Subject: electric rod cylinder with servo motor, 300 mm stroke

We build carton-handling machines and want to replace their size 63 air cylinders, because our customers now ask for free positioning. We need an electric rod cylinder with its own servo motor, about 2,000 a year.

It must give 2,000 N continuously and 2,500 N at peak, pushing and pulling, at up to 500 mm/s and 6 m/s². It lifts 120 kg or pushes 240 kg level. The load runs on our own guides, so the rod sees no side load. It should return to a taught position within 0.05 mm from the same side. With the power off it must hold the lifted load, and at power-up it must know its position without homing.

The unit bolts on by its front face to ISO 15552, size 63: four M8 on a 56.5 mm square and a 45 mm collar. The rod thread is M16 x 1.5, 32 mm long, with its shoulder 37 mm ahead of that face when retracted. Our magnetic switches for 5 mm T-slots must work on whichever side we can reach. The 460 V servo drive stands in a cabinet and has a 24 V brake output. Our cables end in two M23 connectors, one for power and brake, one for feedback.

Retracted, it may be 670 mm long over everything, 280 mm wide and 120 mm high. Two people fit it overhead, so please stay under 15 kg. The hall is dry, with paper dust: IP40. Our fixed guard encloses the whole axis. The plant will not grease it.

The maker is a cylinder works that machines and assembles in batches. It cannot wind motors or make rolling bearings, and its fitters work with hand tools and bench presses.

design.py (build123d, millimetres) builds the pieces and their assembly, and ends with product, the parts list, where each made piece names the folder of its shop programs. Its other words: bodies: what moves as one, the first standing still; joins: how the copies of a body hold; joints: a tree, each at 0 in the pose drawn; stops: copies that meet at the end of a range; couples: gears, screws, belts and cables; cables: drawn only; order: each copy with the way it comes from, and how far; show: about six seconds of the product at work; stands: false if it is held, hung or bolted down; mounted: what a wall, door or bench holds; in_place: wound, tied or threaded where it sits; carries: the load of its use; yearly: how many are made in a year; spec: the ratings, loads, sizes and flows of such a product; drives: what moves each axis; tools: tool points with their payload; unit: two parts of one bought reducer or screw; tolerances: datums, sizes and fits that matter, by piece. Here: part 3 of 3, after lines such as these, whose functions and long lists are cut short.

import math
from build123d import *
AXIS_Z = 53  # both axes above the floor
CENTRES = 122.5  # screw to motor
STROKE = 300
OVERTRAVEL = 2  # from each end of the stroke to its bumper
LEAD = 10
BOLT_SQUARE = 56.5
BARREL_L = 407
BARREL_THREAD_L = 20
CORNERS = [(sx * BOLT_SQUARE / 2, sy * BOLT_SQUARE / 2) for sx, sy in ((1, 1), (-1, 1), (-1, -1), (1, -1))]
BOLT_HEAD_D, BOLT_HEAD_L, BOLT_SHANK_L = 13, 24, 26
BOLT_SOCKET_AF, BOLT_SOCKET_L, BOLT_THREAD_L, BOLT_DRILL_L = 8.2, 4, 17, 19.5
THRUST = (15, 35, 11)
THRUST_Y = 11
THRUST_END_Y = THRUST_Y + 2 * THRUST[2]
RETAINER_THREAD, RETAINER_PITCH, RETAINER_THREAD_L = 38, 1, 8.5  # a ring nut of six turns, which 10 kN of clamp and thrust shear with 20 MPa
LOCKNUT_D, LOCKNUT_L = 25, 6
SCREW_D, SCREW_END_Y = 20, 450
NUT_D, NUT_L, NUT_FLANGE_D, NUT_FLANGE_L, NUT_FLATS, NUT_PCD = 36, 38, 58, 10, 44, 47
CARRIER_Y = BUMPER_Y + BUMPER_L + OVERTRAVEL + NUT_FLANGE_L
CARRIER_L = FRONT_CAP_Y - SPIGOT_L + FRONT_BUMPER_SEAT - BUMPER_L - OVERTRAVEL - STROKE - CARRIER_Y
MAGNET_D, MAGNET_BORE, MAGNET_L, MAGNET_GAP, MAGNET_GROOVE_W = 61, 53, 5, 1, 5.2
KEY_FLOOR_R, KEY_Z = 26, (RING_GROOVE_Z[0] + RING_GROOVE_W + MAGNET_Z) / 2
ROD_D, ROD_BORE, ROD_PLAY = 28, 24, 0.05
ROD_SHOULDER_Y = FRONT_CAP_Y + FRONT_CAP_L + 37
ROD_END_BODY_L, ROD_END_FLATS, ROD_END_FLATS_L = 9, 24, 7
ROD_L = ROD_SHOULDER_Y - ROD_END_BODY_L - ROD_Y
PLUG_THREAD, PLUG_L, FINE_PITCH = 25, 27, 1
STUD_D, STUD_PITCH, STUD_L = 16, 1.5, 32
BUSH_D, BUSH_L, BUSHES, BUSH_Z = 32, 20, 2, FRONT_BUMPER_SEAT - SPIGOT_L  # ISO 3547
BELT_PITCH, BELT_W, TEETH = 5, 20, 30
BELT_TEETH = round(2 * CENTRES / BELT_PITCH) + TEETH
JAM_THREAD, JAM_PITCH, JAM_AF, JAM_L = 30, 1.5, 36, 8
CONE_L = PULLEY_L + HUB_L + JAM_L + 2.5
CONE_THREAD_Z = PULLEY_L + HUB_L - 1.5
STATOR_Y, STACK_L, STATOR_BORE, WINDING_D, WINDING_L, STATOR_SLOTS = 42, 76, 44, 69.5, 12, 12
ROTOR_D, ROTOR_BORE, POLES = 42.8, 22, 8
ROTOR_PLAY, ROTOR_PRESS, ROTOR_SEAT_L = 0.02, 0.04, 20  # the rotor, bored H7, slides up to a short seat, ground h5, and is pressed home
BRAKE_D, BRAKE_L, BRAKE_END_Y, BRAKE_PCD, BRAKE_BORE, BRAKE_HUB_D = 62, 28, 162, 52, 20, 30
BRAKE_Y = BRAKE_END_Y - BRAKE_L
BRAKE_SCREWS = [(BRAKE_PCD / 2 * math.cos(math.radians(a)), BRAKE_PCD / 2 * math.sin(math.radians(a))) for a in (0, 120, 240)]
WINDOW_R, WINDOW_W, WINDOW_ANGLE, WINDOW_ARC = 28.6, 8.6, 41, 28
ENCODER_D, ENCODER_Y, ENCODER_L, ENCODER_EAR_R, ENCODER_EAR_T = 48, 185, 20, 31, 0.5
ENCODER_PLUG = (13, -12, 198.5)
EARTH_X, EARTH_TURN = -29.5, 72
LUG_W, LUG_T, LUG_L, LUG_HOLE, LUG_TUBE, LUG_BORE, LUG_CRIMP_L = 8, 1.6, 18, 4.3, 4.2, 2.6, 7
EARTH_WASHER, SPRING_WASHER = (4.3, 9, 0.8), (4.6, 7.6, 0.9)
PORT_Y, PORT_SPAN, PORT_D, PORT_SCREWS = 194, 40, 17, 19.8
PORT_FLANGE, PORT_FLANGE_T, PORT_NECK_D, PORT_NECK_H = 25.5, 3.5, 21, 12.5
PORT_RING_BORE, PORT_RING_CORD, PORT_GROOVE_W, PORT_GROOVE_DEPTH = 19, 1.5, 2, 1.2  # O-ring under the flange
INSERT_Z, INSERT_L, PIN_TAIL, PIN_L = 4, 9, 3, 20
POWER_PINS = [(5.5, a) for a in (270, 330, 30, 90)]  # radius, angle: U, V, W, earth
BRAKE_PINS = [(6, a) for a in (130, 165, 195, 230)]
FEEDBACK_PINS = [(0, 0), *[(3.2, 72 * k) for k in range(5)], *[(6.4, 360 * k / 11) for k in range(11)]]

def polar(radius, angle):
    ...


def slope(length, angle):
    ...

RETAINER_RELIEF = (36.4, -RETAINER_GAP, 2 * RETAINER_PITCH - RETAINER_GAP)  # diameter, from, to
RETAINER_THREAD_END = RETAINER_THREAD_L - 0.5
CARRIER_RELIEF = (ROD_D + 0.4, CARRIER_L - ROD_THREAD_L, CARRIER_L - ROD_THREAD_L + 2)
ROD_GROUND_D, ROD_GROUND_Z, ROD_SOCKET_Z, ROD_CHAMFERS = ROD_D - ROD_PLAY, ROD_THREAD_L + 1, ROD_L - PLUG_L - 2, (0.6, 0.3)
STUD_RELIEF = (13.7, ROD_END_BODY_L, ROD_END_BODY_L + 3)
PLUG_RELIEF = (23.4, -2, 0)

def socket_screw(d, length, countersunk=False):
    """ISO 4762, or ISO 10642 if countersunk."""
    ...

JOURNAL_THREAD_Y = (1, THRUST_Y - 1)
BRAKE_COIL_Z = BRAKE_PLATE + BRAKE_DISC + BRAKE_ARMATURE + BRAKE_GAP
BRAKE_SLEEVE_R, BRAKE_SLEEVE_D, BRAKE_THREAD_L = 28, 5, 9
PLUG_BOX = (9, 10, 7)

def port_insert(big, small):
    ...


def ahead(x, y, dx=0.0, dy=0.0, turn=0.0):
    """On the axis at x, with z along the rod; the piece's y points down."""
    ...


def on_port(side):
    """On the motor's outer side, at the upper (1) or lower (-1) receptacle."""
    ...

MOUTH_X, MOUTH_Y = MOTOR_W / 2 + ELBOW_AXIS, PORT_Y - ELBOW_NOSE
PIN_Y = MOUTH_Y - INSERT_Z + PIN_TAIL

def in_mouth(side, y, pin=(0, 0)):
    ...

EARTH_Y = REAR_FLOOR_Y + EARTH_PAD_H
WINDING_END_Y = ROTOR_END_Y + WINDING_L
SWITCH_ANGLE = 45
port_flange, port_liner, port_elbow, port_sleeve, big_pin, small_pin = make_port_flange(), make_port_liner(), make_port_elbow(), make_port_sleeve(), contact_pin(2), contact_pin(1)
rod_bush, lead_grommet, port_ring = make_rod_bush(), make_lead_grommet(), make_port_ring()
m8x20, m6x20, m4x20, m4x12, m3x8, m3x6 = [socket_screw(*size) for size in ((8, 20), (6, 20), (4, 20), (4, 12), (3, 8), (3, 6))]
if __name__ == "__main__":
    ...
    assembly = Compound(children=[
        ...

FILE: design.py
        ahead(CENTRES, EARTH_Y + LUG_T + EARTH_WASHER[2] + SPRING_WASHER[2], EARTH_X, 0) * socket_screw(4, 10),  # Earth screw-1
        *[on_port(side) * Pos(0, 0, PORT_GROOVE_DEPTH / 2) * port_ring for side in (1, -1)],  # Receptacle seal
        on_port(1) * port_flange,  # Power flange-1
        on_port(-1) * port_flange,  # Feedback flange-1
        on_port(1) * port_liner,  # Power liner-1
        on_port(-1) * port_liner,  # Feedback liner-1
        *[on_port(side) * Pos(a * PORT_SCREWS / 2, b * PORT_SCREWS / 2, PORT_FLANGE_T) * m3x8 for side in (1, -1) for a in (1, -1) for b in (1, -1)],  # Receptacle screw
        on_port(1) * port_elbow,  # Power elbow-1
        in_mouth(1, MOUTH_Y) * port_sleeve,  # Power sleeve-1
        in_mouth(1, MOUTH_Y - INSERT_Z) * port_insert(POWER_PINS, BRAKE_PINS),  # Power insert-1
        *[in_mouth(1, PIN_Y, pin) * big_pin for pin in POWER_PINS],  # Power pin
        *[in_mouth(1, PIN_Y, pin) * small_pin for pin in BRAKE_PINS],  # Brake pin
        on_port(-1) * port_elbow,  # Feedback elbow-1
        in_mouth(-1, MOUTH_Y) * port_sleeve,  # Feedback sleeve-1
        in_mouth(-1, MOUTH_Y - INSERT_Z) * port_insert([], FEEDBACK_PINS),  # Feedback insert-1
        *[in_mouth(-1, PIN_Y, pin) * small_pin for pin in FEEDBACK_PINS],  # Feedback pin
    ])


# ======================================================================== product
def copies(name, count, first=1):
    return [f"{name}-{k}" for k in range(first, first + count)]


def thread(male, d, pitch, z0, z1, at=(0, 0)):
    return {"male": male, "d": d, "pitch": pitch, "from": [*at, z0], "to": [*at, z1]}


def made(name, material, finish, threads=(), **more):
    return {name: {"folder": name.lower().replace(" ", "_"), "material": material, "finish": finish, **({"threads": list(threads)} if threads else {}), **more}}


def bought(name, sold_as, material=None, finish=None, grams=None, **more):
    given = {"bought": sold_as, "material": material, "finish": finish, "grams": grams, **more}
    return {name: {key: value for key, value in given.items() if value is not None}}


def lead(d, finish, corners):
    """A wire through corners (beside the motor's axis, above it, y), bent at a little over three diameters."""
    points = [Vector(CENTRES + x, y, AXIS_Z + z) for x, z, y in corners]
    ways = [(b - a).normalized() for a, b in zip(points, points[1:])]
    through = [(points[0], ways[0])]
    for corner, before, after in zip(points[1:], ways, ways[1:]):
        reach = slope(3.4 * d, before.get_angle(after) / 2)
        through += [(corner - before * reach, before), (corner + after * reach, after)]
    through.append((points[-1], ways[-1]))
    return {"d": d, "finish": finish, "through": [["frame", [round(v, 2) for v in point], [round(v, 3) for v in way]] for point, way in through]}


def to_pin(side, pin, radius, angle, y, loop):
    """Corners from a lead's start, past the brake, through its grommet, round its loop of slack, and through port and elbow to a pin."""
    (u, v), (top, foot, end) = polar(*pin), loop
    level, height = PORT_Y + 0.6 * u, side * PORT_SPAN / 2 + v
    outer, inner = polar(radius, side * angle), polar(WINDOW_R + 0.7, side * angle)
    return [(*outer, y), (*outer, BRAKE_END_Y + 2), (*inner, BRAKE_END_Y + 11), (*inner, LOOP_Y), (*top, LOOP_Y), foot, (*end, level),
            (MOUTH_X + u, height, level), (MOUTH_X + u, height, PIN_Y)]


def from_lug(distance):
    x, z = polar(distance, EARTH_TURN)
    return EARTH_X + x, z, EARTH_Y + LUG_TUBE / 2


LEAD_R = 32.6  # the leads pass between brake and housing
BRAKE_LEAD_Y = BRAKE_Y + BRAKE_COIL_Z + 6
EARTH_PIN_Z = PORT_SPAN / 2 + POWER_PINS[3][0]
# Each lead has a loop beside the encoder, 55 of slack or more, which lets its pin come 35 out of the mouth. Rows: the loop's top, foot and end
LOOP_Y = ENCODER_Y + ENCODER_L + 1
PHASE_LOOPS = [((38, 4.5), (27.5, -6, 184.5), (32, 23)), ((33.5, -6), (26.5, -8, 184.5), (29.5, 14.5)), ((27.5, -5.5), (24.5, -6, 184.5), (29, 21))]
BRAKE_LOOPS = [((2, 35), (2.5, 33, 191), (16.5, 26)), ((2, 28), (2, 30, 188), (17, 22))]
THERMAL_LOOPS = [((2, -30.5), (2, -33, 192.5), (18, -26.5)), ((2, -28), (2, -29, 189.5), (19.5, -25))]

BALL_SCREW = f"ball screw and nut {SCREW_D} x {LEAD}, thread {SCREW_END_Y - THRUST_END_Y} long, C7, 11 kN"
THRUST_BEARING = "angular contact ball bearing 7202 B 2RS, 15 x 35 x 11, matched for pairing"
FRONT_MOTOR_BEARING = "deep groove ball bearing 6204 2RS, 20 x 47 x 14, greased for life"
REAR_MOTOR_BEARING = "deep groove ball bearing 6202 2RS, 15 x 35 x 11, greased for life"
MOTOR_KIT = "frameless servo motor 75 x 76, 8 poles, 460 V 4.3 A 1300 W, 4.2 N m, 11 N m peak, with thermal switch"
BRAKE = "spring-applied brake 4.5 N m, 24 V 12 W, bore 20, 62 x 28"
ENCODER = "multi-turn absolute encoder, 1024 sine periods, 4096 turns, 9 V 1 W, taper shaft 1:3"
POWER = "M23 angled swivel receptacle, power, 8 pins, 630 V 30 A"
FEEDBACK = "M23 angled swivel receptacle, signal, 17 pins, 125 V 7 A"
BLACK, SILVER, NICKEL = "#1d1c1e paint", "#cfcfce paint", "#8d857a nickel steel"
NATURAL, SATIN = "#d6d6d3 anodised aluminium", "#e6e4da anodised aluminium"
REAR, FRONT, OUTWARD, UP, DOWN = [0, -1, 0], [0, 1, 0], [1, 0, 0], [0, 0, 1], [0, 0, -1]
LOCKED = [("Bearing retainer", 1, "Drive cap-1"), ("Hollow bolt", 8, "Barrel-1"), ("Nut screw", 6, "Nut carrier-1"), ("Motor screw", 4, "Front shield-1"), ("Belt cover screw", 6, "Belt plate-1"),
          ("Front shield screw", 4, "Motor housing-1"), ("Rear shield screw", 4, "Motor housing-1"), ("Stator screw", 1, "Motor housing-1"), ("Brake screw", 3, "Brake body-1"),
          ("Encoder centre screw", 1, "Motor shaft-1"), ("Encoder screw", 2, "Rear shield-1"), ("Receptacle screw", 8, "Rear shield-1"), ("Rear cover screw", 4, "Rear shield-1")]


def put(names, way=None, travel=None):
    return {"put": [names] if isinstance(names, str) else names, **({"from": way, "travel": travel} if way else {})}


product = {
    "name": "Electric rod cylinder, size 63, with parallel servo motor",
    "yearly": 2000,
    "pieces": {
        **made("Barrel", "aluminium 6063-T6", NATURAL, [thread(False, 8, 1.25, z, z + BARREL_THREAD_L, at) for at in CORNERS for z in (0, BARREL_L - BARREL_THREAD_L)]),
        **made("Drive cap", "aluminium A380", SILVER, [thread(False, RETAINER_THREAD, RETAINER_PITCH, 0, RETAINER_THREAD_L)]),
        **made("Front cap", "aluminium A380", SILVER),
        **made("Hollow bolt", "bolt steel 23MnB4", "zinc steel", [thread(True, 8, 1.25, -BOLT_SHANK_L, -2), thread(False, 8, 1.25, BOLT_HEAD_L - BOLT_THREAD_L, BOLT_HEAD_L - BOLT_SOCKET_L)]),
        **made("Bearing retainer", "free-cutting steel 11SMnPb30", "zinc steel", [thread(True, RETAINER_THREAD, RETAINER_PITCH, RETAINER_RELIEF[2], RETAINER_THREAD_END)]),
        **made("Nut carrier", "aluminium 6061-T6", "aluminium", [thread(False, ROD_D, FINE_PITCH, CARRIER_RELIEF[2], CARRIER_L)]),
        **made("Guide ring", "acetal (POM)", "#e8d24a plastic", flexible=True),
        **made("Guide key", "acetal (POM)", "#e8d24a plastic"),
        **made("Tip bush", "acetal (POM)", "#e8d24a plastic"),
        **made("Bumper", "TPU", "#8a2f2a plastic"),
        **made("Rod", "stainless steel 304", "polished stainless steel", [thread(True, ROD_D, FINE_PITCH, 0, ROD_GROUND_Z), thread(False, PLUG_THREAD, FINE_PITCH, ROD_SOCKET_Z, ROD_L)]),
        **made("Rod end", "steel C45", "nickel steel", [thread(True, PLUG_THREAD, FINE_PITCH, -PLUG_L, PLUG_RELIEF[1]), thread(True, STUD_D, STUD_PITCH, STUD_RELIEF[2], ROD_END_BODY_L + STUD_L)]),
        **made("Belt plate", "aluminium 6061-T6", SATIN),
        **made("Belt cover", "aluminium A380", SILVER),
        **made("Pulley", "aluminium 6061-T6", NATURAL),
        **made("Pulley flange", "steel C45", "zinc steel"),
        **made("Spacer hub", "steel C45", NICKEL),
        **made("Jam nut", "steel C45", NICKEL, [thread(False, JAM_THREAD, JAM_PITCH, 0, JAM_L)]),
        **made("Motor cone", "alloy steel 42CrMo4", NICKEL, [thread(True, JAM_THREAD, JAM_PITCH, CONE_THREAD_Z, CONE_L)]),
        **made("Screw cone", "alloy steel 42CrMo4", NICKEL, [thread(True, JAM_THREAD, JAM_PITCH, CONE_THREAD_Z, CONE_L)]),
        **made("Motor housing", "aluminium 6063-T6", BLACK),
        **made("Front shield", "aluminium A380", BLACK),
        **made("Rear shield", "aluminium A380", BLACK),
        **made("Rear cover", "aluminium 5052-H32", BLACK),
        **made("Cover gasket", "rubber NBR", "black rubber"),
        **made("Lead grommet", "silicone", "#9a3b2c rubber"),
        **made("Motor shaft", "steel C45", "bright steel"),
        **made("Label", "PET", "white plastic"),
        **bought("Ball screw", BALL_SCREW, "bearing steel", "bright steel", 1050, threads=[thread(True, SCREW_D, LEAD, THRUST_END_Y, SCREW_END_Y), thread(True, THRUST[0], 1, *JOURNAL_THREAD_Y)]),
        **bought("Ball nut", BALL_SCREW, "bearing steel", "grey steel", 315, threads=[thread(False, SCREW_D, LEAD, 1 - NUT_FLANGE_L, NUT_L - 1)]),
        **bought("Thrust bearing outer", THRUST_BEARING, "bearing steel", "bright steel", 31),
        **bought("Thrust bearing inner", THRUST_BEARING, "bearing steel", "bright steel", 14),
        **bought("Locknut", "self-locking bearing locknut M15 x 1, 25 x 6", "steel", "blackened steel", 12, threads=[thread(False, THRUST[0], 1, 0, LOCKNUT_L)]),
        **bought("Rod bush", f"wrapped composite bush {ROD_D} x {BUSH_D} x {BUSH_L}", "mild steel strip with sintered bronze and PTFE lining", "tin-plated steel", 28),
        **bought("Rod wiper", "rod seal and wiper ring 28 x 38 x 7, polyurethane", "polyurethane rubber", "#1f6f78 rubber", 4),
        **bought("Breather", "press-in breather filter 8, sintered bronze", "sintered bronze", "bronze", 1.3),
        **bought("Switch magnet", f"cylinder magnet ring {MAGNET_D} x {MAGNET_BORE} x {MAGNET_L}, split, ferrite in NBR, 0.24 T, magnetised along its axis", "rubber", "#3a3230 rubber", 13),
        **bought("Tip circlip", "shaft circlip DIN 471 12 x 1, groove 11.5 x 1.1", "spring steel", "blackened spring steel", 0.5, flexible=True),
        **bought("Toothed belt", f"timing belt T5, {BELT_W} wide, endless, {BELT_TEETH * BELT_PITCH} long, {BELT_TEETH} teeth", "rubber", "black rubber", 19, flexible=True),
        **bought("Stator stack", MOTOR_KIT, "laminated silicon steel with copper in its slots", "steel", 1450),
        **bought("End winding", MOTOR_KIT, "copper, potted", "copper", 135),
        **bought("Thermal switch", MOTOR_KIT, "bimetal in a sleeve", "white plastic", 0.3),
        **bought("Magnet rotor", MOTOR_KIT, "steel with neodymium magnets", "nickel", 600),
        **bought("Front bearing outer", FRONT_MOTOR_BEARING, "bearing steel", "bright steel", 74),
        **bought("Front bearing inner", FRONT_MOTOR_BEARING, "bearing steel", "bright steel", 32),
        **bought("Rear bearing outer", REAR_MOTOR_BEARING, "bearing steel", "bright steel", 31),
        **bought("Rear bearing inner", REAR_MOTOR_BEARING, "bearing steel", "bright steel", 14),
        **bought("Front bore circlip", "bore circlip DIN 472 47 x 1.75, groove 49.5 x 1.85", "spring steel", "blackened spring steel", 6.5, flexible=True),
        **bought("Rear bore circlip", "bore circlip DIN 472 35 x 1.5, groove 37 x 1.6", "spring steel", "blackened spring steel", 3.3, flexible=True),
        **bought("Shaft circlip", "shaft circlip DIN 471 20 x 1.2, groove 19 x 1.3", "spring steel", "blackened spring steel", 1.3, flexible=True),
        **bought("Shaft seal", "rotary shaft seal 20 x 35 x 7, type A, nbr", "rubber", "black rubber", 10),
        **bought("Wave spring", "wave spring washer for bearing 6202, 34.6 x 29 x 0.4, 60 N", "spring steel", "bright steel", 0.9, flexible=True),
        **bought("Brake key", "parallel key DIN6885 A 6 x 6 x 14, steel C45", "steel C45", "bright steel", 3.6),
        **bought("Brake body", BRAKE, "steel with a copper coil", "zinc steel", 340, threads=[thread(False, 4, 0.7, BRAKE_L, BRAKE_L - BRAKE_THREAD_L, at) for at in BRAKE_SCREWS]),
        **bought("Brake armature", BRAKE, "mild steel S235", "nitrided grey steel", 62),
        **bought("Brake disc", BRAKE, "steel hub, disc with linings", "black linings", 62),
        **bought("Encoder body", ENCODER, "aluminium case with glass disc and board", "aluminium", 85),
        **bought("Encoder shaft", ENCODER, "stainless steel", "bright steel", 16),
        **bought("Encoder plug", "keyed encoder plug, 8 pins", "PA6", "white plastic", 1),
        **bought("Earth terminal", "bare ring terminal 2.5 mm2, M4", "copper, tinned", "tin", 1.2),
        **bought("Earth washer", "ISO7089 M4"),
        **bought("Earth spring washer", "spring lock washer M4, DIN 127 B, 4.1 x 7.6 x 0.9", "zinc steel", "zinc steel", 0.2),
        **bought("Receptacle seal", "ORING 19x1.5"),
        **bought("Power flange", POWER, "zinc", "#2a2a2e paint", 14),
        **bought("Power liner", POWER, "PA6", "white plastic", 0.9),
        **bought("Power elbow", POWER, "zinc", "#2a2a2e paint", 60),
        **bought("Power sleeve", POWER, "brass", "nickel", 18),
        **bought("Power insert", POWER, "PBT", "#5a1414 plastic", 4),
        **bought("Power pin", POWER, "brass", "tin", 0.5),
        **bought("Brake pin", POWER, "brass", "tin", 0.12),
        **bought("Feedback flange", FEEDBACK, "zinc", "#2a2a2e paint", 14),
        **bought("Feedback liner", FEEDBACK, "PA6", "white plastic", 0.9),
        **bought("Feedback elbow", FEEDBACK, "zinc", "#2a2a2e paint", 60),
        **bought("Feedback sleeve", FEEDBACK, "brass", "nickel", 18),
        **bought("Feedback insert", FEEDBACK, "PBT", "#a8913a plastic", 4),
        **bought("Feedback pin", FEEDBACK, "brass", "gold", 0.12),
        **bought("Nut screw", "ISO4762 M6x20"),
        **bought("Cylinder screw", "ISO4762 M8x20", finish="blackened steel"),
        **bought("Motor screw", "ISO4762 M6x20", finish="blackened steel"),
        **bought("Motor washer", "ISO7089 M6"),
        **bought("Belt cover screw", "ISO10642 M4x12", finish="blackened steel"),
        **bought("Front shield screw", "ISO4762 M4x14"),
        **bought("Rear shield screw", "ISO4762 M4x20"),
        **bought("Rear cover screw", "ISO10642 M3x10", finish="blackened steel"),
        **bought("Brake screw", "ISO4762 M4x12"),
        **bought("Encoder centre screw", "ISO4762 M4x35"),
        **bought("Encoder screw", "ISO4762 M3x6"),
        **bought("Earth screw", "ISO4762 M4x10"),
        **bought("Receptacle screw", "ISO4762 M3x8"),
        **bought("Stator screw", "ISO4026 M5x8", finish="blackened steel"),
    },
    "bodies": {
        "frame": ["Belt plate-1"],
        "rod": ["Rod-1", "Rod end-1", "Nut carrier-1", "Ball nut-1", *copies("Nut screw", 6), *copies("Guide ring", 2), *copies("Guide key", 2), "Switch magnet-1"],
        "screw": ["Ball screw-1", *copies("Thrust bearing inner", 2), "Locknut-1", "Tip bush-1", "Tip circlip-1", "Screw cone-1", "Pulley-1", "Pulley flange-1", "Spacer hub-1", "Jam nut-1"],
        "rotor": ["Motor shaft-1", "Magnet rotor-1", "Front bearing inner-1", "Rear bearing inner-1", "Shaft circlip-1", "Brake key-1", "Brake disc-1", "Encoder shaft-1", "Encoder centre screw-1",
                  "Motor cone-1", "Pulley-2", "Pulley flange-2", "Spacer hub-2", "Jam nut-2"],
    },
    "joins": [
        # Bushes and shaft seal are sold oversize; they are drawn at the size of their seats
        *[[name, "Front cap-1", "press"] for name in copies("Rod bush", BUSHES)], ["Shaft seal-1", "Front shield-1", "press"],
        ["Bumper-1", "Drive cap-1", "snap"], ["Bumper-2", "Front cap-1", "snap"], ["Breather-1", "Drive cap-1", "press"],
        ["Label-1", "Motor housing-1", "glue"],
        *[[name, "Nut carrier-1", "snap"] for name in [*copies("Guide ring", 2), "Switch magnet-1"]],
        *[[name, "Nut carrier-1", "press"] for name in copies("Guide key", 2)],
        *[[name, "Rear shield-1", "snap"] for name in copies("Lead grommet", 2)],
        # The glue on threads is threadlocker: low strength to M4, medium above, which a key undoes; high on the rod
        ["Rod-1", "Nut carrier-1", "glue"], ["Rod end-1", "Rod-1", "glue"], ["Jam nut-1", "Screw cone-1", "glue"], ["Jam nut-2", "Motor cone-1", "glue"],
        *[[name, seat, "glue"] for screw, count, seat in LOCKED for name in copies(screw, count)],
        *[[*pair, "glue"] for pair in zip(copies("Cylinder screw", 4), copies("Hollow bolt", 4))],
        # The cones are slit wedge clamps: they slide on up to their floors, the jam nut closes them whatever the scatter, and a puller in its tapped holes frees the pulley
        ["Screw cone-1", "Ball screw-1", "press"], ["Motor cone-1", "Motor shaft-1", "press"], ["Pulley-1", "Screw cone-1", "press"], ["Pulley-2", "Motor cone-1", "press"],
        ["Pulley flange-1", "Pulley-1", "press"], ["Pulley flange-2", "Pulley-2", "press"],
        ["Stator stack-1", "Motor housing-1", "press"],  # shrunk in hot
        ["Magnet rotor-1", "Motor shaft-1", "press"],
        ["Front bearing inner-1", "Motor shaft-1", "press"], ["Rear bearing inner-1", "Motor shaft-1", "press"],
        # As sold, the plug and the contacts latch, and each elbow swivels on its flange against friction
        ["Encoder plug-1", "Encoder body-1", "press"],
        *[[f"{port} {part}-1", f"{port} elbow-1", "press"] for port in ("Power", "Feedback") for part in ("flange", "sleeve")],
        *[[f"{port} {inner}-1", f"{port} {outer}-1", "press"] for port in ("Power", "Feedback") for inner, outer in (("insert", "sleeve"), ("liner", "flange"))],
        *[[pin, "Power insert-1", "press"] for pin in copies("Power pin", len(POWER_PINS)) + copies("Brake pin", len(BRAKE_PINS))],
        *[[pin, "Feedback insert-1", "press"] for pin in copies("Feedback pin", len(FEEDBACK_PINS))],
    ],
    "joints": [
        # The controller works from 0 to 300; the bumpers lie beyond.
        {"name": "stroke", "type": "slide", "on": "frame", "moves": "rod", "at": [0, CARRIER_Y + KEY_Z, AXIS_Z], "axis": FRONT, "range": [-OVERTRAVEL, STROKE + OVERTRAVEL]},
        {"name": "screw", "type": "hinge", "on": "frame", "moves": "screw", "at": [0, THRUST_Y + THRUST[2], AXIS_Z], "axis": FRONT},
        {"name": "rotor", "type": "hinge", "on": "frame", "moves": "rotor", "at": [CENTRES, STATOR_Y + STACK_L / 2, AXIS_Z], "axis": FRONT},
    ],

    "stops": [{"joint": "stroke", "at": -OVERTRAVEL, "between": ["Ball nut-1", "Bumper-1"]}, {"joint": "stroke", "at": STROKE + OVERTRAVEL, "between": ["Nut carrier-1", "Bumper-2"]}],
    "couples": [
        {"follows": "screw", "drive": "stroke", "ratio": -360 / LEAD, "between": ["Ball screw-1", "Ball nut-1"], "unit": True},
        {"follows": "rotor", "drive": "screw", "between": ["Pulley-2", "Pulley-1"], "belt": "Toothed belt-1"},
    ],
    # 3.7 N m at the motor give 2000 N, and 3000 rpm give 500 mm/s. The drive limits the thrust to 2500 N, 4.6 N m, and adds 2 N m for the turning masses at 6 m/s2.
    "drives": [{"joint": "stroke", "by": ["Stator stack-1", "Magnet rotor-1"], "rated": 2000, "peak": 2500, "speed": 500, "brake": True}],
    # The load rides on the machine's guides, 120 kg lifted or 240 kg pushed level; the rod only pushes and pulls it
    "tools": [{"on": "Rod end-1", "at": [0, ROD_SHOULDER_Y + STUD_L, AXIS_Z], "payload_kg": 120}],
    # The servo drive stands in a cabinet with the mains fuses, and trips on short circuit, earth fault and overload; every rail comes from it through the two receptacles.
    #   Motor, 3 x 460 V, 4.3 A rated, 13 A peak: power pins U, V, W (30 A), three 1.5 mm2 leads to the star-connected stator.
    #   Earth: the fourth power pin, a 1.5 mm2 lead to its own screw in the rear shield; bare joints and countersinks bond housing, front shield, cover and receptacles to it.
    #   Brake, 24 V, 0.5 A, from the drive's brake output with its suppressor: two small power pins, two leads to the coil.
    #   Encoder, 9 V, 0.1 A, with sine, cosine and data pairs: feedback pins, one screened eight-core cable to its keyed plug; it is drawn to the middle pin only
    #   Thermal switch, 24 V, 10 mA, to the drive's trip input: two feedback pins, two leads.
    #   The machine's stop button opens the drive's two-channel safe-torque-off input and the brake rail.
    "cables": [
        *[lead(2.2, colour, to_pin(1, pin, LEAD_R, angle, WINDING_END_Y, loop)) for colour, pin, angle, loop in zip(("brown plastic", "black plastic", "blue plastic"), POWER_PINS, (30, 36, 42.5), PHASE_LOOPS)],
        lead(2.2, "green plastic", [from_lug(LUG_L - LUG_W / 2 - 2), from_lug(LUG_L + 5), (-13.5, 35.5, 189), (-4.5, 34, 197), (21, 25, 196.5), (MOUTH_X, EARTH_PIN_Z, 197), (MOUTH_X, EARTH_PIN_Z, PIN_Y)]),
        *[lead(1.4, colour, to_pin(1, pin, BRAKE_D / 2 + 0.7, angle, BRAKE_LEAD_Y, loop)) for colour, pin, angle, loop in zip(("white plastic", "black plastic"), BRAKE_PINS[:2], (55, 49), BRAKE_LOOPS)],
        *[lead(1.2, "red plastic", to_pin(-1, FEEDBACK_PINS[k], LEAD_R - 0.6, SWITCH_ANGLE + turn, WINDING_END_Y + 2, loop)) for k, turn, loop in zip((13, 12), (3, -3), THERMAL_LOOPS)],
        lead(4, "grey plastic", [(ENCODER_PLUG[0] + PLUG_BOX[0] / 2, *ENCODER_PLUG[1:]), (25, *ENCODER_PLUG[1:]), (38, -PORT_SPAN / 2 + 2, PORT_Y + 2), (MOUTH_X, -PORT_SPAN / 2, PORT_Y), (MOUTH_X, -PORT_SPAN / 2, PIN_Y)]),
    ],
    "order": [
        put("Belt plate-1"),
        {"group": "cylinder", "steps": [
            put("Drive cap-1"),
            put("Breather-1", DOWN, 10),
            put("Bumper-1", FRONT, 15),
            put(["Thrust bearing outer-2", "Thrust bearing inner-2"], REAR, 45),
            put(["Thrust bearing outer-1", "Thrust bearing inner-1"], REAR, 35),
            {"group": "spindle", "steps": [
                put(["Ball screw-1", "Ball nut-1"]),
                {"group": "carrier", "steps": [
                    put("Nut carrier-1"),
                    put("Guide key-1", DOWN, 15),
                    put("Guide key-2", UP, 15),
                    {**put("Switch magnet-1"), "in_place": "opened"},
                    put("Guide ring-1", REAR, 20),
                    put("Guide ring-2", FRONT, 20),
                ]},
                put("@carrier", FRONT, 430),
                put(copies("Nut screw", 6), REAR, 30),
                put("Tip bush-1", FRONT, 25),
                put("Tip circlip-1", FRONT, 10),
                # Greased for life with lithium grease NLGI 2: 3 g in the ball nut, 5 g on the screw's track and tip bush.
                put("Rod-1", FRONT, 380),
                put("Rod end-1", FRONT, 35),
            ]},
            put("@spindle", FRONT, 100),
            put("Locknut-1", REAR, 55),
            put("Bearing retainer-1", REAR, 55),
            # 8 g of the same grease go into the barrel's keyways and bore, and on to keys and guide rings.
            put("Barrel-1", FRONT, 520),
            put(copies("Hollow bolt", 4), REAR, 60),
            {"group": "front end", "steps": [put("Front cap-1"), put("Rod bush-2", REAR, 55), put("Rod bush-1", REAR, 35), put("Bumper-2", REAR, 20), put("Rod wiper-1", FRONT, 15)]},
            put("@front end", FRONT, 125),
            put(copies("Hollow bolt", 4, 5), FRONT, 60),
        ]},
        put("@cylinder", FRONT, 50),
        put(copies("Cylinder screw", 4), REAR, 65),
        {"group": "motor", "steps": [
            put("Motor housing-1"),
            put(["Stator stack-1", *copies("End winding", 2), "Thermal switch-1"], FRONT, 155),
            put("Stator screw-1", DOWN, 15),
            {"group": "rotor", "steps": [
                put("Front shield-1"),
                put(["Front bearing outer-1", "Front bearing inner-1"], FRONT, 25),
                put("Front bore circlip-1", FRONT, 10),
                {"group": "shaft", "steps": [put("Motor shaft-1"), put("Magnet rotor-1", FRONT, 145), put("Brake key-1", DOWN, 10)]},
                put("@shaft", FRONT, 75),
                put("Shaft circlip-1", REAR, 55),
                put("Shaft seal-1", REAR, 50),
            ]},
            put("@rotor", REAR, 180),
            put(copies("Front shield screw", 4), REAR, 25),
            # The brake goes on first, in view, over its key and up to the shaft's shoulder.
            put(["Brake body-1", "Brake armature-1", "Brake disc-1"], FRONT, 55),
            put(["Rear bearing outer-1", "Rear bearing inner-1"], FRONT, 25),
            {"group": "rear end", "steps": [put("Rear shield-1"), put(copies("Lead grommet", 2), FRONT, 35)]},
            # With the leads through its grommets and the brake released by 24 V, the shield takes up bearing, housing and brake in turn; a guide stud clocks the brake.
            put("@rear end", FRONT, 30),
            put(copies("Rear shield screw", 4), FRONT, 45),
            put(copies("Brake screw", 3), FRONT, 55),
            put("Wave spring-1", FRONT, 40),
            put("Rear bore circlip-1", FRONT, 40),
            put(["Encoder body-1", "Encoder shaft-1"], FRONT, 40),
            put(["Encoder centre screw-1", *copies("Encoder screw", 2)], FRONT, 50),
            # Each receptacle's shell comes whole, with its seal; its elbow is swivelled aside to reach the screws
            put(copies("Receptacle seal", 2), OUTWARD, 10),
            put(["Power flange-1", "Power liner-1"], OUTWARD, 20),
            put(["Feedback flange-1", "Feedback liner-1"], OUTWARD, 20),
            put(copies("Receptacle screw", 8), OUTWARD, 25),
            put(["Power elbow-1", "Power sleeve-1"], OUTWARD, 15),
            put(["Feedback elbow-1", "Feedback sleeve-1"], OUTWARD, 15),
            # The keyed inserts are the leads' plugs: the leads are drawn out of the mouths and crimped to the pins, which latch in; their slack goes back beside the encoder.
            put(["Power insert-1", *copies("Power pin", 4), *copies("Brake pin", 4)], REAR, 25),
            put(["Feedback insert-1", *copies("Feedback pin", len(FEEDBACK_PINS))], REAR, 25),
            # The earth lead and the encoder's cable come crimped to their pins; terminal and plug are fed in through the elbows, and made fast last.
            put("Earth terminal-1", FRONT, 30),
            put("Earth washer-1", FRONT, 30),
            put("Earth spring washer-1", FRONT, 30),
            put("Earth screw-1", FRONT, 40),
            put("Encoder plug-1", FRONT, 20),
            put("Cover gasket-1", FRONT, 10),
            put("Rear cover-1", FRONT, 10),
            put(copies("Rear cover screw", 4), FRONT, 15),
            put("Label-1", UP, 10),
        ]},
        put("@motor", FRONT, 50),
        put(copies("Motor washer", 4), REAR, 40),
        put(copies("Motor screw", 4), REAR, 60),
        # The motor's screws go in dry and only snug. With the belt on, a spring jack between drive cap and motor flange shifts the motor until a span rings at 194 to 203 Hz,
        # which is 108 to 119 N; then they are tightened to 5.9 N m and take a wicking threadlocker. To change the belt, cover, jam nuts and hubs come off and the motor is slackened;
        # motor and cylinder, once unscrewed, each draw out of the plate with their pulleys on.
        put(["Screw cone-1", "Motor cone-1"], REAR, 40),
        {"group": "screw pulley", "steps": [put("Pulley-1"), put("Pulley flange-1", FRONT, 10)]},
        put("@screw pulley", REAR, 60),
        {"group": "motor pulley", "steps": [put("Pulley-2"), put("Pulley flange-2", FRONT, 10)]},
        put("@motor pulley", REAR, 60),
        put("Toothed belt-1", REAR, 55),
        put(copies("Spacer hub", 2), REAR, 35),
        put(copies("Jam nut", 2), REAR, 20),
        put("Belt cover-1", REAR, 35),
        put(copies("Belt cover screw", 6), REAR, 20),
    ],
    "show": [{"move": {"stroke": STROKE}, "seconds": 2}, {"move": {"stroke": 120}, "seconds": 1.2}, {"move": {"stroke": 220}, "seconds": 0.8}, {"move": {"stroke": 0}, "seconds": 2}],
    "carries": [{"on": ["Rod end-1"], "newtons": 2500, "way": REAR}],
    "tolerances": {"Motor shaft": {"features": [{"at": [(ROTOR_BORE + ROTOR_PRESS) / 2, 0, STATOR_Y + ROTOR_SEAT_L / 2], "size": "h5"}]}},
    "stands": False,
    # The machine's four M8 go into the front cap's hollow bolts. Under high loads a foot should also clamp the barrel; the machine's guard covers the rod
    "mounted": ["Front cap-1"],
    "spec": {
        "grams": 13600,  # estimate: cylinder 5400, brake motor 5500, belt stage 2700
        "volts": 460, "watts": 1300,
        "ip": 40,
        "mates": [["Rod end-1", "M16x1.5"], ["Front cap-1", f"holes {BOLT_SQUARE}"]],
        "loads": [*[{"on": "Rod end-1", "newtons": 2500, "way": way} for way in (REAR, FRONT)], {"joint": "screw", "newton_metres": 4.4}],
    },
}
